**Kick-off: sequencer card for the contact mask aligner**

Our aligner needs a plug-in circuit card that runs one exposure: grip the wafer, lift it to the mask, wait while the operator aligns, expose, vent and lower. We need 100 a year, spares included. Aim for €150 built and tested, with at most €2,000 of one-off cost.

**Rack (fixed)**
- Card 160 x 100 mm within 0.3, 1.6 ± 0.2 mm thick. Both long edges run in metal guides, with 2.5 mm free of parts.
- At most 13.7 mm of parts above the board and 2.5 mm below.
- Socket DIN 41617, 31 poles, 20 to 90 N to plug or pull. The plug's face is level with the card's edge.
- 12 V, 250 mA, with spikes. Still air, 10 to 40 °C.
- Mass up to 120 g. Machines ship with cards fitted and see 10 g along the guides.

**Machine (fixed)**
- Ten switches that close to ground, two BCD thumbwheels and a range switch.
- Six solid-state valve relays, 7 mA each, returning to ground. Two coils, 40 mA each.
- The shutter takes about 0.1 s. Gripping and lifting take up to 4 s.

**Behaviour**
- Exposure in tenths up to at least 8 s, and in seconds up to at least 80 s. Process engineers match machines by shifting the time scale at least 20% each way.
- Vent for at least 0.4 s before the lift drops, also after a Stop.
- A hung move sounds the alarm within 20 s.
- An open interlock shuts the shutter at once. A broken Stop wire stops the machine. A dead or missing card leaves every valve off.

**Service**
- Customers' technicians swap the card by hand, power off. They repair it with a soldering iron and catalogue parts, and have no programming equipment.

## Design

## What the slot and the machine already settle

The outline, thickness and plug are given. What remains is the circuit, its placing and the path of the plugging force.

- **Current:** the outputs take 6 x 7 + 2 x 40 = 122 mA. Of the 250 mA, 128 mA is left for everything else.
- **Shock:** a 120 g card at 10 g pulls with 0.12 x 98 = 12 N. The socket grips with at least 20 N, so the card needs no latch.
- **Force:** 90 N, pushing or pulling, through the pins. This is the mechanical load case.

## Holding the sequence without a program

| Option | At the brief's limits | Verdict |
|---|---|---|
| 4000-series CMOS, leaded | Runs straight from 12 V; every chip is a catalogue part | Chosen |
| Standard TTL | 15 chips at about 20 mA = 300 mA, over the 128 mA left; needs a 5 V regulator | Too much current |
| Microcontroller | Fewest chips, but a replacement must be programmed | Fails the repair rule |

An octal counter holds the step: rest, ready, grip, lift, align, settle, expose, close. AND-OR gates select the condition that the present step waits for, and a flip-flop turns it into one clock pulse. The counter can therefore only advance one step at a time.

## A time scale that process engineers can shift

A crystal would be steadier, but it can't be pulled by 20%. I use a CMOS timer at 100 Hz with a 47k trimmer. Its 10.2 mm wheel turns 240° and also has a screwdriver slot.

A dual decade counter gives ticks of 0.1 s and 1 s. The two thumbwheels load a two-decade down counter, so the longest times are 99 ticks: 9.9 s or 99 s.

The venting delay can't live in the step counter, because Stop sends that back to rest. It gets its own resistor-capacitor delay, as does the alarm for a hung move.

## Driving relays that return to ground

The relay inputs return to ground, so the card must source their current. The common Darlington relay drivers only sink. A hex buffer has exactly six outputs, and without power it drives nothing. The two coils each get a BC337, rated 800 mA for a 40 mA load, and a catch diode.

A 125 mA fuse feeds the logic and the buffer. Behind it, a suppressor starts to conduct at about 16 V, under the chips' 18 V limit.

## One face for parts, one for solder

Surface-mount parts would save area, but the outline is fixed and they are harder to replace by hand. All parts are leaded and stand on the top face, so one pass over a solder wave makes nearly every joint.

- Nine chips stand in a row at 15 mm pitch. Between the holes of neighbours lie 15 - 7.62 - 0.8 = 6.6 mm, enough for nine tracks at 0.3 mm width and gap.
- Most of the 41 resistors lie in two rows. At 2.54 mm pitch, their 2.2 mm bodies will clear each other by 0.34 mm; the model has only their holes so far.
- The tallest parts are two disc capacitors, 10.5 mm. Trimmed leads stand 1.3 mm below the board.
- The last 9.7 mm at the rear is free of parts, as a place to grip.

The board has two copper layers with plated holes. One layer would need wire links at the crossings; four would cost more and aren't needed. The border is ground, so it may touch the guides.

## Relieving the solder joints

The pins pass the force to the plug's body by their press fit, and its two ears are riveted to the board, 85 mm apart. Screws would also hold, but they need nuts and locking. A rivet is set in one stroke, and its head is only 0.4 mm high. That speaks for it in making the card, not in repairing it.

- **Shear:** each tube, 2.5 mm with a 0.25 mm wall, has 1.77 mm² of section. 45 / 1.77 = 25 MPa on average, low for brass.
- **Ear:** the rolled end is 3.7 mm across over a 2.8 mm hole, and would bear on 4.6 mm² of plastic. A 6 mm washer raises that to about 22 mm².
- **Slip:** the rivets have 0.3 mm of play in their holes, so at first the ears hold only by friction. At a friction of 0.2 that takes 45 / 0.2 = 225 N of clamping per rivet, or 127 MPa in the tube. I can't assure that over the years. The plug's body also bends more easily between its ears than the short pins do, so the 31 solder joints take a share from the start. If they carry it all, that is 90 / 31 = 2.9 N each on average.

## Materials and processes at 100 a year

The cost aim rules out tooling of our own. Only the board is made to order.

| Piece | Material | Process and what it asks |
|---|---|---|
| Board | FR4 | Drilled, plated, etched, routed; few drill sizes |
| Plug body, 31 pins | PC, gilt brass | Bought; the standard's hole pattern |
| Rivets, washers | Brass C260; ISO 7089 M2.5 | Bought; set on a hand press |
| 15 chips | Epoxy, three in ceramic | Bought; 0.8 mm holes |
| Diodes | Glass | Bought; lie flat |
| Suppressor, fuse, transistors | Epoxy | Bought; 1.1 mm holes for the suppressor |
| Capacitors | Epoxy, ceramic, PC, PET | Bought; 1.1 mm holes for the two cased film capacitors |
| Trimmer, wheel | Phenolic laminate, PA6 | Bought; open, so kept out of the wash |

Solder mask covers only the underside, where the wave could bridge tracks. The top tracks are tinned and bare.

## Order of assembly

1. Test the bare board.
2. Set the plug in its holes, lay on the washers, and rivet from below while the board is empty.
3. Insert the other parts by hand, except the trimmer, and clinch their leads.
4. Mask the trimmer's holes and the gilt pin tips. Wave solder, trim, wash and unmask.
5. Solder the trimmer by hand.
6. Test, and set the clock to 100 Hz.

## Check against the brief

| Target | Verdict |
|---|---|
| Outline and thickness | Nominally right: 160 x 100 x 1.6 mm; the limits of 0.3 and 0.2 mm must go into the board's order and be measured |
| Edges free 2.5 mm | Met: 4.5 mm, at the washers |
| 13.7 mm above, 2.5 mm below | Met: 10.5 and 1.3 mm |
| Socket, plug face at the edge | Met: 31 pins, face level; 19 inputs, 8 outputs and 2 supply lines take 29 |
| 90 N plugging and pulling | To be tested with the screws asked for below: rivets strong enough in shear, clamping not assured |
| 120 g, 10 g shock | Estimated 80 g, of which the board is 47 g; 8 N against 20 N; to be weighed |
| 250 mA | Estimated 2 W / 12 V = 167 mA; to be tested |
| Spikes | To be tested; a hard surge can still lift the rail above 18 V. Before release, a resistor must be added ahead of the suppressor, its value worked out from the rack's spikes and from the voltage that the relays must keep |
| 10 to 40 °C, still air | Estimated 0.6 W lost over 0.032 m² at 10 W/m²K: 2 K rise; to be tested |
| Relay and coil currents | Coils met by rating; the buffer's output voltage at 7 mA to be tested |
| Exposure range | Met at 100 Hz: 9.9 s and 99 s; missed at the trimmer's fast end, an estimated 138 Hz: 7.2 s and 72 s. Two thumbwheels end at 99 ticks, so even the 20% asked leaves 99 x 0.8 = 79 s; the buyer must say before release whether 80 s has to hold there too |
| Time scale ± 20% | Estimated 73 to 138 Hz; to be tested |
| Venting 0.4 s | Estimated 0.5 to 1.5 s; to be tested |
| Alarm within 20 s | Estimated 4.7 to 16 s; to be tested |
| Interlock, Stop wire, dead card | A dead or missing card sources no current, so the valves stay off. The Stop input must read an open wire as Stop; its circuit is still to be shown. The interlock acts only through a single gate so far; all to be tested |
| Repair with an iron | Missed for the plug, whose rivets must be drilled out; met for the other parts: leaded, none programmed. Before release, M2.5 screws and locknuts must replace the rivets, with heads under 2.5 mm high |
| €150 and €2,000 | Not costed; served by catalogue parts, two copper layers and no tooling. Board, parts and hand work must be priced before the first order |

Weak spots that I accept:

- The chips have no sockets, so replacing one means desoldering up to 16 legs.
- The clock drifts with its trimmer and capacitor; this must be measured from 10 to 40 °C.
- At a setting of 0.1 s, the shutter's own travel is as long as the exposure.
- A machine that slows to 4.7 s for gripping and lifting may raise a false alarm.
- The buffer must never be wired to a coil.

One I can't accept: the interlock acts through a single gate, with no second channel. If it fails, the shutter can stay open and UV light can harm eyes and skin. Before release, an open interlock must also break the shutter's current directly, without that gate or the driver behind it.

Nor can I accept that there is no handle. At 90 N, a pinch with friction 0.4 takes 90 / (2 x 0.4) = 112 N, which is a job for two hands. The free strip at the rear must get a handle before technicians swap cards.

The model doesn't show the changes asked for here yet: it still has the rivets, and lacks the handle and the resistor ahead of the suppressor. It holds no wiring, so the interlock's direct path has to be shown in the circuit diagram.

design.py (build123d, millimetres) builds the pieces and their assembly, and ends with product, the parts list, where each made piece names the folder of its shop programs. Its other words: bodies: what moves as one, the first standing still; joins: how the copies of a body hold; joints: a tree, each at 0 in the pose drawn; holds_by: the pair that keeps a setting, or hand, or load; order: each copy with the way it comes from, and how far; show: about six seconds of the product at work; set: formed after fitting; part_of: the larger machine; yearly: how many are made in a year; spec: the ratings, loads, sizes and flows of such a product.

FILE: design.py
"""Mask aligner control card: a Eurocard of leaded CMOS logic with a 31-pole pin connector."""
from build123d import *


# Board, IEC 60297 Eurocard; x runs from the connector's edge, y from the near guide edge
CARD_L, CARD_W, CARD_T = 160, 100, 1.6
LEAD_OUT = 1.3  # trimmed leads under the board
LEAD_END = -CARD_T - LEAD_OUT
LEAD_D, LEAD_HOLE, PIN_HOLE = 0.5, 0.8, 1.3  # leads and plated holes
STOUT_LEAD_D, STOUT_HOLE = 0.8, 1.1  # suppressor, and film capacitors of 15 pitch

# Connector, DIN 41617 plug, 31 poles, right-angled
POLES, POLE_PITCH, PIN_D, PIN_OUT = 31, 2.5, 1, 7.5
LOWER_PIN, UPPER_PIN = (1.5, 7, 1.2), (5, 9.5, 2.5)  # height of the axis, x of the tail, bend radius
BAR_L, BAR_W, BAR_H, BAR_RELIEF = 78.6, 6, 8.5, 0.6
PLUG_L, EAR_W, EAR_H = 90.6, 8, 3.9
RIVET_X, RIVET_SPAN = 3.8, 85
RIVET_HOLE = 2.8  # the plug's fixing holes

# Tubular rivets DIN 7340 A 2.5, rolled over on ISO 7089 M2.5 washers
RIVET_D, RIVET_WALL, RIVET_ROLL, RIVET_RIM_H = 2.5, 0.25, 3.7, 0.4
RIVET_HEAD = 4  # under the board
WASHER_D, WASHER_BORE, WASHER_T = 6, 2.7, 0.5

# Chips, JEDEC MS-001 dual in-line, 7.62 between the rows
DIP_PITCH, DIP_ROWS, DIP_W = 2.54, 7.62, 6.35
DIP_L = {8: 9.6, 14: 19, 16: 19.6}
DIP_UNDER, DIP_SEAM, DIP_H, CERAMIC_H, DIP_DRAFT = 0.6, 2.4, 4.2, 5, 7
LEG_T, LEG_W, SHOULDER_W = 0.25, 0.46, 1.5

# Capacitors
GREEN_BEAD, BLUE_BEAD, BEAD_PITCH = (4.5, 7.5), (3.2, 6.5), 2.5  # diameter, height
BLUE_DISC, ORANGE_DISC = (9, 2.5, 10.5, 5), (3.8, 2, 4.4, 2.5)  # diameter, thickness, height, pitch
AMBER_BLOCK, YELLOW_BLOCK = (18, 4.5, 8.8, 15), (5, 2.5, 4.3, 2.5)  # length, width, height, pitch
NARROW_STACK, WIDE_STACK, STACK_PITCH = (3.3, 8.5), (6, 9), 10  # width, height
STAND_OFF = 0.2

# Axial parts, TO-92 transistors and the 10 mm trimmer
RESISTOR_PITCH, RESISTOR_D, RESISTOR_L = 10.16, 2.2, 6
DIODE, FUSE = (1.9, 4, 7.62), (2.4, 7, 10.16)  # diameter, length, pitch
SUPPRESSOR = (2.6, 4.6, 10.16)  # JEDEC DO-41
AXIAL_UNDER = 0.35
TO92_D, TO92_FLAT, TO92_UNDER, TO92_H = 4.8, 1.4, 4, 9
WHEEL_D, WHEEL_T, WHEEL_Z, WHEEL_RIBS = 10.2, 1.4, 4, 44
WHEEL_TURN = 240  # between the trimmer's inner stops
TRACK_L, TRACK_Z, TRACK_T = 8, 2.2, 1.6
TRACK_W, PIVOT_D = 7, 3  # under the wheel
TRIMMER_SPAN, TRIMMER_LEG_T, TRIMMER_LEG_W = 10, 0.4, 1

# Holes of each package, in the order of its pins
PLUG_HOLES = [((LOWER_PIN, UPPER_PIN)[i % 2][1], (i - POLES // 2) * POLE_PITCH) for i in range(POLES)]
RIVET_HOLES = [(RIVET_X, side * RIVET_SPAN / 2) for side in (-1, 1)]
TO92_HOLES = [(-1.27, -0.7), (0, 1.27), (1.27, -0.7)]  # the cranked middle leg is drawn straight
TRIMMER_HOLES = [(TRIMMER_SPAN / 2, -2.5), (-TRIMMER_SPAN / 2, 0), (TRIMMER_SPAN / 2, 2.5)]


def pair(pitch):
    return [(-pitch / 2, 0), (pitch / 2, 0)]


def dip_holes(pins):
    along = [(i - (pins / 2 - 1) / 2) * DIP_PITCH for i in range(pins // 2)]
    return [(x, -DIP_ROWS / 2) for x in along] + [(x, DIP_ROWS / 2) for x in reversed(along)]


# Places on the board: x, y, angle
ROW_X, ROW_PITCH, ROW_PIN_1, SET_BACK = 23.5, 15, 30.5, 2.5  # the nine chips of the near row
BEAD_Y, REAR_CHIP_Y, CROSS_CHIP_X = 8, 84.5, 135
FRONT_LEADS, BACK_LEADS = 64, 84  # near holes of the two rows of axial parts
GRID, GRID_X = 2.54, 69.6  # the rows' pitch, and the first place right of the trimmer


def slots(*numbers, start=GRID_X):
    return [start + n * GRID for n in numbers]


FRONT_ROW = [*slots(0, 1, 2, start=15), *slots(0, 1, 2, 3, 5, start=24.4), *slots(0, 1, 2, 3, 5, 6, 8, 9, 11, 12, 14)]
BACK_ROW = [14.5, *slots(0, 1, 2, 3, 4, start=37), *slots(-1, 0, 1, 2, 6, 7, 8, 11, 16, 22)]


def in_row(numbers, pins, back=0):
    return {f"U{n}": (ROW_X + (n - 1) * ROW_PITCH, ROW_PIN_1 + back + dip_holes(pins)[0][0], -90) for n in numbers}


def lengthwise(x, near_hole, pitch):
    return x, near_hole + pitch / 2, 90


RESISTORS = {f"R{n}": place for n, place in enumerate([
    *[lengthwise(x, FRONT_LEADS, RESISTOR_PITCH) for x in FRONT_ROW],
    *[lengthwise(x, BACK_LEADS, RESISTOR_PITCH) for x in BACK_ROW],
    (46.5, 71.5, 90), (47, 63, 0), (120, 67, 0), (149, 80, 90),
    *[lengthwise(x, BACK_LEADS, RESISTOR_PITCH) for x in (19.5, 34.4)]], 1)}  # by the amber blocks

CHIPS = {
    "Inverter chip": (14, in_row((1,), 14) | {"U11": (CROSS_CHIP_X, 57.5, 0)}),
    "XNOR chip": (14, in_row((2,), 14)),
    "Down counter chip": (16, in_row((3,), 16)),
    "AND chip": (14, in_row((4,), 14, SET_BACK)),
    "AND-OR chip": (14, in_row((5,), 14, SET_BACK) | in_row((8, 9), 14)),
    "Step counter chip": (16, in_row((6,), 16)),
    "NOR chip": (14, in_row((7,), 14)),
    "Dual AND-OR chip": (14, {"U10": (CROSS_CHIP_X, 42.5, 0)}),
    "Buffer chip": (16, {"U12": (59, REAR_CHIP_Y, -90)}),
    "Timer chip": (8, {"U13": (103.5, 82, -90)}),
    "Flip-flop chip": (14, {"U14": (118.5, REAR_CHIP_Y, -90)}),
    "Divider chip": (16, {"U15": (136, REAR_CHIP_Y, -90)}),
}

PARTS = {
    **{name: (dip_holes(pins), LEAD_HOLE, places) for name, (pins, places) in CHIPS.items()},
    "Signal diode": (pair(DIODE[2]), LEAD_HOLE, {
        f"D{n}": lengthwise(x, y, DIODE[2]) for n, (x, y) in enumerate([
            (17, BACK_LEADS), (42, 66.5), *[(x, FRONT_LEADS) for x in slots(4, 7, 10)],
            (142.5, 77), (145, 77)], 1)}),
    "Red diode": (pair(DIODE[2]), LEAD_HOLE, {f"D{8 + i}": (42.5, 35 + i * GRID, 0) for i in range(3)}),
    "Suppressor": (pair(SUPPRESSOR[2]), STOUT_HOLE, {"D11": (21.5, 34.5, 180)}),  # behind U1
    "Fuse": (pair(FUSE[2]), LEAD_HOLE, {"F1": (17.3, CARD_W / 2, 0)}),
    "Green bead": (pair(BEAD_PITCH), LEAD_HOLE, {
        "C1": (25.8, BEAD_Y, 0), "C2": (83, BEAD_Y, 0), "C3": (143.2, BEAD_Y, 180),
        "C4": (79, 86, -90), "C5": (148, 90.5, -90)}),
    "Blue bead": (pair(BEAD_PITCH), LEAD_HOLE, {"C6": (108.7, 66, -90)}),
    "Blue disc": (pair(BLUE_DISC[3]), LEAD_HOLE, {"C7": (51.5, 73, 90), "C8": (51, 85, -90)}),
    "Orange disc": (pair(ORANGE_DISC[3]), LEAD_HOLE, {"C9": (30.2, 33, 90)}),
    "Yellow block": (pair(YELLOW_BLOCK[3]), LEAD_HOLE, {"C10": (59.5, 30.5, 90)}),
    "Amber block": (pair(AMBER_BLOCK[3]), STOUT_HOLE, {"C11": (24, 84.5, 90), "C12": (30.5, 84.5, 90)}),
    "Narrow stack": (pair(STACK_PITCH), LEAD_HOLE, {"C13": (94.3, 81.5, 90)}),
    "Wide stack": (pair(STACK_PITCH), LEAD_HOLE, {"C14": (127.5, 76.5, 90)}),
    "Transistor": (TO92_HOLES, LEAD_HOLE, {"Q1": (80, 79, -90), "Q2": (89, 79, 90)}),
    "Trimmer": (TRIMMER_HOLES, PIN_HOLE, {"RV1": (60, 64, 0)}),
    "Connector": (PLUG_HOLES, PIN_HOLE, {"J1": (0, CARD_W / 2, 0)}),
}
ON_FOOT = (Align.CENTER, Align.CENTER, Align.MIN)


def spot(x, y, angle, z=0):
    return Location((x, y, z), (0, 0, angle))


def make_board():
    with BuildPart() as board:
        with BuildSketch():
            Rectangle(CARD_L, CARD_W, align=Align.MIN)
            for holes, size, places in [*PARTS.values(), (pair(RESISTOR_PITCH), LEAD_HOLE, RESISTORS)]:
                with Locations(*[spot(*place) for place in places.values()]), Locations(*holes):
                    Circle(size / 2, mode=Mode.SUBTRACT)
            with Locations((0, CARD_W / 2)), Locations(*RIVET_HOLES):
                Circle(RIVET_HOLE / 2, mode=Mode.SUBTRACT)
        extrude(amount=CARD_T)
    return board.part


# Soldered parts are built with z = 0 on the board's top face.
def make_connector():
    with BuildPart() as body:
        with Locations((BAR_W / 2, 0)):
            Box(BAR_W, BAR_L, BAR_H, align=ON_FOOT)
        with Locations((BAR_W, 0)):
            Box(2 * BAR_RELIEF, BAR_L, EAR_H, align=ON_FOOT, mode=Mode.SUBTRACT)
        with Locations((EAR_W / 2, 0)), GridLocations(0, (PLUG_L + BAR_L) / 2, 1, 2):
            Box(EAR_W, (PLUG_L - BAR_L) / 2, EAR_H, align=ON_FOOT)
        corners = body.edges().filter_by(Axis.Z).group_by(Axis.Y)
        fillet(corners[0] + corners[-1], 0.4)
        with Locations(*RIVET_HOLES):
            Hole(RIVET_HOLE / 2)
        with BuildSketch(Plane.YZ):
            with Locations(*[(y, (LOWER_PIN, UPPER_PIN)[i % 2][0]) for i, (_, y) in enumerate(PLUG_HOLES)]):
                Circle(PIN_D / 2)
        extrude(amount=BAR_W, mode=Mode.SUBTRACT)
    return body.part


def make_pin(height, tail, bend):
    with BuildPart() as pin:
        with BuildLine(Plane.XZ):
            FilletPolyline((-PIN_OUT, height), (tail, height), (tail, LEAD_END), radius=bend)
        with BuildSketch(Plane.YZ.offset(-PIN_OUT)), Locations((0, height)):
            Circle(PIN_D / 2)
        sweep()
        fillet(pin.edges().sort_by(Axis.X)[0], 0.4)  # lead-in for the socket's springs
    return pin.part


def make_rivet():
    """As set; z = 0 is the face of its head that bears on the board."""
    grip, bore = CARD_T + EAR_H + WASHER_T, RIVET_D / 2 - RIVET_WALL
    with BuildPart() as rivet:
        with BuildSketch(Plane.XZ) as section:
            with Locations((bore, 0)):
                Rectangle(RIVET_WALL, grip, align=Align.MIN)
                Rectangle(RIVET_HEAD / 2 - bore, RIVET_RIM_H, align=(Align.MIN, Align.MAX))
            with Locations((bore, grip)):
                Rectangle(RIVET_ROLL / 2 - bore, RIVET_RIM_H, align=Align.MIN)
            ends = section.vertices().group_by(Axis.Y)
            fillet(ends[0] + ends[-1], 0.35)
        revolve(axis=Axis.Z)
    return rivet.part


def make_washer():
    with BuildPart() as washer:
        Cylinder(WASHER_D / 2, WASHER_T, align=ON_FOOT)
        Hole(WASHER_BORE / 2)
    return washer.part


def make_plastic_chip(pins):
    length = DIP_L[pins]
    with BuildPart() as chip:
        with Locations((0, 0, DIP_SEAM)):
            Box(length, DIP_W, LEG_T)
        under, over = chip.faces().sort_by(Axis.Z)[0], chip.faces().sort_by(Axis.Z)[-1]
        extrude(under, DIP_SEAM - LEG_T / 2 - DIP_UNDER, taper=DIP_DRAFT)
        extrude(over, DIP_H - DIP_SEAM - LEG_T / 2, taper=DIP_DRAFT)
        with Locations((2.2 - length / 2, 0, DIP_H)):
            Hole(1.2, 0.7)  # index recess
        with Locations((1.2 - length / 2, -2, DIP_H)):
            Hole(0.45, 0.3)  # dot at pin 1
        with Locations((length / 2 - 2.5, 0, DIP_H)):
            Hole(1.2, 0.15)  # ejector mark
    return chip.part


def make_ceramic_chip(pins):
    length, seal = DIP_L[pins], 0.5
    with BuildPart() as chip:
        with Locations((0, 0, DIP_UNDER)):
            Box(length, DIP_W, DIP_SEAM + LEG_T - DIP_UNDER, align=ON_FOOT)  # base
        with Locations((0, 0, DIP_SEAM + LEG_T)):
            Box(length - seal, DIP_W - seal, seal, align=ON_FOOT)  # glass seal
        with Locations((0, 0, DIP_SEAM + LEG_T + seal)):
            Box(length, DIP_W, CERAMIC_H - DIP_SEAM - LEG_T - seal, align=ON_FOOT)  # lid
        with Locations((-length / 2, 0, CERAMIC_H)):
            Hole(0.8)  # index notch
    return chip.part


def make_chip_leg():
    """Stands in its hole, with the package toward +y."""
    with BuildPart() as leg:
        with BuildSketch(Plane.YZ):
            with BuildLine():
                FilletPolyline(((DIP_ROWS - DIP_W) / 2, DIP_SEAM), (0, DIP_SEAM), (0, LEAD_END), radius=0.35)
            trace(line_width=LEG_T)
        extrude(amount=SHOULDER_W / 2, both=True)
        with BuildSketch(Plane.XZ):
            with BuildLine():
                Polyline((0, DIP_H), (SHOULDER_W / 2, DIP_H), (SHOULDER_W / 2, DIP_UNDER), (LEG_W / 2, 0),
                         (LEG_W / 2, LEAD_END), (0, LEAD_END))
                mirror(about=Plane.YZ)
            make_face()
        extrude(amount=DIP_W, both=True, mode=Mode.INTERSECT)
    return leg.part


def make_leads(holes, top, diameter=LEAD_D):
    with BuildPart() as leads:
        with BuildSketch(Plane.XY.offset(LEAD_END)), Locations(*holes):
            Circle(diameter / 2)
        extrude(amount=top - LEAD_END)
    return leads.part


def make_bead(diameter, height):
    r, skirt = diameter / 2, BEAD_PITCH / 2 + 0.7
    with BuildPart() as bead:
        for z, a, b in ((STAND_OFF, skirt, 0.5 * r), ((height - r) / 2, skirt, 0.8 * r), (height - r, r, r)):
            with BuildSketch(Plane.XY.offset(z)):
                Ellipse(a, b)
        loft()
        with Locations((0, 0, height - r)):
            Sphere(r, arc_size1=0, align=ON_FOOT)
        add(make_leads(pair(BEAD_PITCH), 1))
    return bead.part


def make_disc(diameter, thickness, height, pitch):
    centre = height - diameter / 2
    with BuildPart() as disc:
        with Locations((0, 0, centre)):
            Cylinder(diameter / 2, thickness, rotation=(90, 0, 0))
        fillet(disc.edges().filter_by(GeomType.CIRCLE), 0.45 * thickness)
        with Locations((0, 0, STAND_OFF)), Locations(*pair(pitch)):
            Cone(0.45, 0.28 * thickness, centre - STAND_OFF, align=ON_FOOT)  # coating run down the leads
        add(make_leads(pair(pitch), 1))
    return disc.part


def make_block(length, width, height, pitch, edge, lead=LEAD_D):
    with BuildPart() as block:
        with Locations((0, 0, STAND_OFF)):
            Box(length, width, height - STAND_OFF, align=ON_FOOT)
        fillet(block.edges(), edge)
        add(make_leads(pair(pitch), 1, lead))
    return block.part


def make_amber_block():
    length, _, height, _ = AMBER_BLOCK
    with BuildPart() as block:
        add(make_block(*AMBER_BLOCK, edge=0.2, lead=STOUT_LEAD_D))
        with Locations((length / 2 - 2.5, 0, height)):
            Hole(1.5, 0.3)  # recess in the case
    return block.part


def make_stack(width, height):
    """Bare stacked-film capacitor, its leads welded up its end faces."""
    with BuildPart() as stack:
        with Locations((0, 0, STAND_OFF)):
            Box(STACK_PITCH - LEAD_D / 2, width, height - STAND_OFF, align=ON_FOOT)
        add(make_leads(pair(STACK_PITCH), 0.8 * height))
    return stack.part


def make_axial(diameter, length, pitch):
    with BuildPart() as body:
        with Locations((0, 0, AXIAL_UNDER + diameter / 2)):
            Cylinder(diameter / 2, length, rotation=(0, 90, 0))
        fillet(body.edges().filter_by(GeomType.CIRCLE), 0.4)
    return body.part


def make_axial_leg(diameter, length, pitch, lead=LEAD_D):
    axis = AXIAL_UNDER + diameter / 2
    with BuildPart() as leg:
        with BuildLine(Plane.XZ):
            FilletPolyline((0, LEAD_END), (0, axis), ((pitch - length) / 2, axis), radius=0.8)
        with BuildSketch(Plane.XY.offset(LEAD_END)):
            Circle(lead / 2)
        sweep()
    return leg.part


def make_transistor():
    with BuildPart() as transistor:
        with BuildSketch(Plane.XY.offset(TO92_UNDER)):
            Circle(TO92_D / 2)
            split(bisect_by=Plane.XZ.offset(TO92_FLAT), keep=Keep.BOTTOM)
        extrude(amount=TO92_H - TO92_UNDER)
    return transistor.part


def make_trimmer():
    with BuildPart() as base:
        with BuildSketch(Plane.XY.offset(TRACK_Z)):
            RectangleRounded(TRACK_L, TRACK_W, 0.5)
            Circle(PIVOT_D / 2 + 0.05, mode=Mode.SUBTRACT)
        extrude(amount=TRACK_T)
    return base.part


def make_trimmer_leg():
    top = TRACK_Z + TRACK_T - TRIMMER_LEG_T
    with BuildPart() as leg:
        with BuildSketch(Plane.XZ):
            with BuildLine():
                FilletPolyline((0, LEAD_END), (0, top), ((TRIMMER_SPAN - TRACK_L) / 2, top), radius=0.6)
            trace(line_width=TRIMMER_LEG_T)
        extrude(amount=TRIMMER_LEG_W / 2, both=True)
    return leg.part


def make_trimmer_wheel():
    with BuildPart() as wheel:
        with BuildSketch(Plane.XY.offset(WHEEL_Z)):
            Circle(WHEEL_D / 2)
            with PolarLocations(WHEEL_D / 2, WHEEL_RIBS):
                Circle(0.2, mode=Mode.SUBTRACT)
        extrude(amount=WHEEL_T)
        with Locations((0, 0, TRACK_Z)):
            Cylinder(PIVOT_D / 2, WHEEL_Z + WHEEL_T + 0.3 - TRACK_Z, align=ON_FOOT)
        with Locations((0, 0, TRACK_Z - 0.5)):
            Cylinder(PIVOT_D / 2 + 0.5, 0.5, align=ON_FOOT)  # pivot's head
        with Locations((0, 0, WHEEL_Z + WHEEL_T)):
            Box(PIVOT_D + 1, 0.7, 1.4, rotation=(0, 0, 30), mode=Mode.SUBTRACT)  # screwdriver slot
    return wheel.part


TOP = LEAD_OUT + CARD_T
PLUG = Location((0, CARD_W / 2, TOP))


def fitted(name, shape):
    return [spot(*place, TOP) * shape for place in PARTS[name][2].values()]


def legs(name, leg, axis):
    """A leg in each hole; those on the far side of the package, along x (0) or y (1), are turned round."""
    holes, _, places = PARTS[name]
    return [spot(*place, TOP) * spot(*hole, 180 if hole[axis] > 0 else 0) * leg
            for place in places.values() for hole in holes]


if __name__ == "__main__":
    dip_14, dip_16, ceramic_16 = make_plastic_chip(14), make_plastic_chip(16), make_ceramic_chip(16)
    chip_leg, diode, diode_leg = make_chip_leg(), make_axial(*DIODE), make_axial_leg(*DIODE)
    lower_pin, upper_pin, rivet, washer = make_pin(*LOWER_PIN), make_pin(*UPPER_PIN), make_rivet(), make_washer()
    assembly = Compound(children=[
        Location((0, 0, LEAD_OUT)) * make_board(),  # Board-1
        PLUG * make_connector(),  # Connector-1
        *[PLUG * Pos(0, y) * lower_pin for _, y in PLUG_HOLES[0::2]],  # Lower pin
        *[PLUG * Pos(0, y) * upper_pin for _, y in PLUG_HOLES[1::2]],  # Upper pin
        *[PLUG * Pos(x, y, EAR_H) * washer for x, y in RIVET_HOLES],  # Washer
        *[PLUG * Pos(x, y, -CARD_T) * rivet for x, y in RIVET_HOLES],  # Rivet
        *fitted("Inverter chip", dip_14),  # Inverter chip
        *legs("Inverter chip", chip_leg, 1),  # Inverter chip leg
        *fitted("XNOR chip", dip_14),  # XNOR chip
        *legs("XNOR chip", chip_leg, 1),  # XNOR chip leg
        *fitted("Down counter chip", ceramic_16),  # Down counter chip
        *legs("Down counter chip", chip_leg, 1),  # Down counter chip leg
        *fitted("AND chip", dip_14),  # AND chip
        *legs("AND chip", chip_leg, 1),  # AND chip leg
        *fitted("AND-OR chip", dip_14),  # AND-OR chip
        *legs("AND-OR chip", chip_leg, 1),  # AND-OR chip leg
        *fitted("Step counter chip", ceramic_16),  # Step counter chip
        *legs("Step counter chip", chip_leg, 1),  # Step counter chip leg
        *fitted("NOR chip", make_ceramic_chip(14)),  # NOR chip
        *legs("NOR chip", chip_leg, 1),  # NOR chip leg
        *fitted("Dual AND-OR chip", dip_14),  # Dual AND-OR chip
        *legs("Dual AND-OR chip", chip_leg, 1),  # Dual AND-OR chip leg
        *fitted("Buffer chip", dip_16),  # Buffer chip
        *legs("Buffer chip", chip_leg, 1),  # Buffer chip leg
        *fitted("Timer chip", make_plastic_chip(8)),  # Timer chip
        *legs("Timer chip", chip_leg, 1),  # Timer chip leg
        *fitted("Flip-flop chip", dip_14),  # Flip-flop chip
        *legs("Flip-flop chip", chip_leg, 1),  # Flip-flop chip leg
        *fitted("Divider chip", dip_16),  # Divider chip
        *legs("Divider chip", chip_leg, 1),  # Divider chip leg
        *fitted("Signal diode", diode),  # Signal diode
        *legs("Signal diode", diode_leg, 0),  # Signal diode leg
        *fitted("Red diode", diode),  # Red diode
        *legs("Red diode", diode_leg, 0),  # Red diode leg
        *fitted("Suppressor", make_axial(*SUPPRESSOR)),  # Suppressor
        *legs("Suppressor", make_axial_leg(*SUPPRESSOR, STOUT_LEAD_D), 0),  # Suppressor leg
        *fitted("Fuse", make_axial(*FUSE)),  # Fuse
        *legs("Fuse", make_axial_leg(*FUSE), 0),  # Fuse leg
        *fitted("Green bead", make_bead(*GREEN_BEAD)),  # Green bead
        *fitted("Blue bead", make_bead(*BLUE_BEAD)),  # Blue bead
        *fitted("Blue disc", make_disc(*BLUE_DISC)),  # Blue disc
        *fitted("Orange disc", make_disc(*ORANGE_DISC)),  # Orange disc
        *fitted("Yellow block", make_block(*YELLOW_BLOCK, edge=0.7)),  # Yellow block
        *fitted("Amber block", make_amber_block()),  # Amber block
        *fitted("Narrow stack", make_stack(*NARROW_STACK)),  # Narrow stack
        *fitted("Wide stack", make_stack(*WIDE_STACK)),  # Wide stack
        *fitted("Transistor", make_transistor()),  # Transistor
        *legs("Transistor", make_leads([(0, 0)], TO92_UNDER), 0),  # Transistor leg
        *fitted("Trimmer", make_trimmer()),  # Trimmer
        *legs("Trimmer", make_trimmer_leg(), 0),  # Trimmer leg
        *fitted("Trimmer", make_trimmer_wheel()),  # Trimmer wheel
    ])

EPOXY, CERAMIC = ("#2c2c2e plastic", "epoxy"), ("#454248 plastic", "ceramic")
WITH_LEGS = {
    "Inverter chip": ("CD40106BE hex Schmitt inverter 3 to 18 V, DIP-14", *EPOXY),
    "XNOR chip": ("CD4077BE quad exclusive-NOR gate 3 to 18 V, DIP-14", *EPOXY),
    "Down counter chip": ("CD40102BF two-decade presettable down counter 3 to 18 V, ceramic DIP-16", *CERAMIC),
    "AND chip": ("CD4073BE triple 3-input AND gate 3 to 18 V, DIP-14", *EPOXY),
    "AND-OR chip": ("CD4086BE 4-wide AND-OR-invert gate 3 to 18 V, DIP-14", *EPOXY),
    "Step counter chip": ("CD4022BF octal counter 3 to 18 V, ceramic DIP-16", *CERAMIC),
    "NOR chip": ("CD4025BF triple 3-input NOR gate 3 to 18 V, ceramic DIP-14", *CERAMIC),
    "Dual AND-OR chip": ("CD4085BE dual AND-OR-invert gate 3 to 18 V, DIP-14", *EPOXY),
    "Buffer chip": ("CD4050BE hex buffer 3 to 18 V, DIP-16", *EPOXY),
    "Timer chip": ("ICM7555 CMOS timer 2 to 18 V, DIP-8", *EPOXY),
    "Flip-flop chip": ("CD4013BE dual D flip-flop 3 to 18 V, DIP-14", *EPOXY),
    "Divider chip": ("CD4518BE dual decade counter 3 to 18 V, DIP-16", *EPOXY),
    "Signal diode": ("diode 1N4148 100 V 200 mA, DO-35", "#8e8580 plastic", "glass"),
    "Red diode": ("diode 1N4448 100 V 200 mA, DO-35", "#c4583a plastic", "glass"),
    "Suppressor": ("suppressor diode P4KE16A 16 V 400 W peak, DO-41", "black plastic", "epoxy"),
    "Fuse": ("axial fuse 125 mA 125 V, very fast", "#aebfb2 plastic", "epoxy"),
    "Transistor": ("transistor BC337 45 V 800 mA, TO-92", "black plastic", "epoxy"),
    "Trimmer": ("carbon trimmer 47k 0.15 W, 10 mm, with thumb wheel", "#4a2c1c plastic", "phenolic laminate"),
}
CAPACITORS = {  # each is one piece with its tinned leads, under the material of its outside
    "Green bead": ("tantalum capacitor 2.2 uF 35 V", "#12823c plastic", "epoxy"),
    "Blue bead": ("tantalum capacitor 4.7 uF 25 V", "#2a7cc0 plastic", "epoxy"),
    "Blue disc": ("ceramic capacitor 100 nF 63 V", "#1c4484 plastic", "ceramic"),
    "Orange disc": ("ceramic capacitor 22 nF 50 V", "#a8561e plastic", "ceramic"),
    "Yellow block": ("multilayer ceramic capacitor 100 nF 50 V", "#9c7420 plastic", "ceramic"),
    "Amber block": ("cased film capacitor 1 uF 63 V", "#946034 plastic", "PC"),
    "Narrow stack": ("stacked film capacitor 100 nF 250 V", "#908488 plastic", "PET"),
    "Wide stack": ("stacked film capacitor 1 uF 100 V", "#868684 plastic", "PET"),
}
PLUG_NAME = "DIN 41617 plug, 31 poles, right-angled, 2 A"


def copies(name):
    return [f"{name}-{n + 1}" for n in range(len(PARTS[name][2]))]


def leg_copies(name):
    holes, _, places = PARTS[name]
    return [f"{name} leg-{n + 1}" for n in range(len(holes) * len(places))]


def bought(name, finish, material):
    return {"bought": name, "finish": finish, "material": material}


PINS = [f"{('Lower', 'Upper')[i % 2]} pin-{i // 2 + 1}" for i in range(POLES)]
LEGS = [copy for name in WITH_LEGS for copy in leg_copies(name)]
PLUG_AXIS = TOP + (LOWER_PIN[0] + UPPER_PIN[0]) / 2
FROM_ABOVE = {"from": [0, 0, 1], "travel": 15}

product = {
    "name": "Mask aligner control card",
    "yearly": 100,
    "part_of": "mask aligner",
    "pieces": {
        "Board": {"folder": "board", "material": "FR4", "finish": "#8c917c plastic"},
        "Connector": bought(PLUG_NAME, "#d8cbb0 plastic", "PC"),
        "Lower pin": bought(PLUG_NAME, "gold", "brass"),
        "Upper pin": bought(PLUG_NAME, "gold", "brass"),
        "Washer": {"bought": "ISO7089 M2.5"},
        "Rivet": bought("tubular rivet DIN 7340 A 2.5 x 0.25 x 7.5", "nickel", "brass C260") | {"set": True},
        **{name: bought(*row) for name, row in (WITH_LEGS | CAPACITORS).items()},
        **{f"{name} leg": bought(row[0], "tin", "copper") for name, row in WITH_LEGS.items()},
        "Trimmer wheel": bought(WITH_LEGS["Trimmer"][0], "#e4dcc8 plastic", "PA6"),
    },
    "bodies": {"card": ["Board-1"], "wheel": ["Trimmer wheel-1"]},
    "joins": [
        # Only leads are soldered, in their plated holes; the solder is not drawn
        *[[copy, "Board-1", "solder"] for copy in PINS + LEGS],
        *[[copy, "Board-1", "solder"] for name in CAPACITORS for copy in copies(name)],
        # A rivet is rolled over its washer only; ear and board are squeezed between washer and head
        *[[f"Rivet-{n}", other, "stake"] for n in (1, 2) for other in ("Board-1", "Connector-1", f"Washer-{n}")],
    ],
    # The wiper's friction holds the setting and inner stops end the range; neither is drawn
    "joints": [{"name": "trim", "type": "hinge", "on": "card", "moves": "wheel",
                "at": [*PARTS["Trimmer"][2]["RV1"][:2], TOP + WHEEL_Z], "axis": [0, 0, 1],
                "range": [-WHEEL_TURN / 2, WHEEL_TURN / 2], "holds_by": ["Trimmer-1", "Trimmer wheel-1"]}],
    "order": [
        {"put": ["Board-1"]},
        {"put": ["Connector-1", *PINS], **FROM_ABOVE},
        {"put": ["Washer-1", "Washer-2"], **FROM_ABOVE},
        {"put": ["Rivet-1", "Rivet-2"], "from": [0, 0, -1], "travel": 15},
        # All parts, the resistors too, are fitted by hand after riveting, and their leads clinched
        *[{"put": copies(name) + leg_copies(name), **FROM_ABOVE} for name in WITH_LEGS if name != "Trimmer"],
        *[{"put": copies(name), **FROM_ABOVE} for name in CAPACITORS],
        # Wave soldering and washing, with the trimmer's holes and the gilt tips under peelable mask;
        # the mask comes off, and the open trimmer is soldered by hand
        {"put": ["Trimmer-1", *leg_copies("Trimmer"), "Trimmer wheel-1"], **FROM_ABOVE},
    ],
    "show": [{"move": {"trim": 110}, "seconds": 1.5}, {"move": {"trim": -110}, "seconds": 3},
             {"move": {"trim": 0}, "seconds": 1.5}],
    "spec": {
        "size": [CARD_L + PIN_OUT, CARD_W, TOP + BLUE_DISC[2]], "grams": 80,
        "volts": 12, "watts": 2,  # drawn with every load on; under 0.6 W of it is lost on the card
        "ip": 0, "range_c": [10, 40],
        "mates": [["Connector-1", "DIN 41617 plug, 31 poles", [0, CARD_W / 2, PLUG_AXIS], [-1, 0, 0]],
                  ["Board-1", "IEC 60297 Eurocard guide edges 100 x 1.6"]],  # the bare border is ground
        "loads": [{"on": "Connector-1", "newtons": 90, "way": [way, 0, 0]} for way in (1, -1)],  # plugging, pulling
    },
}
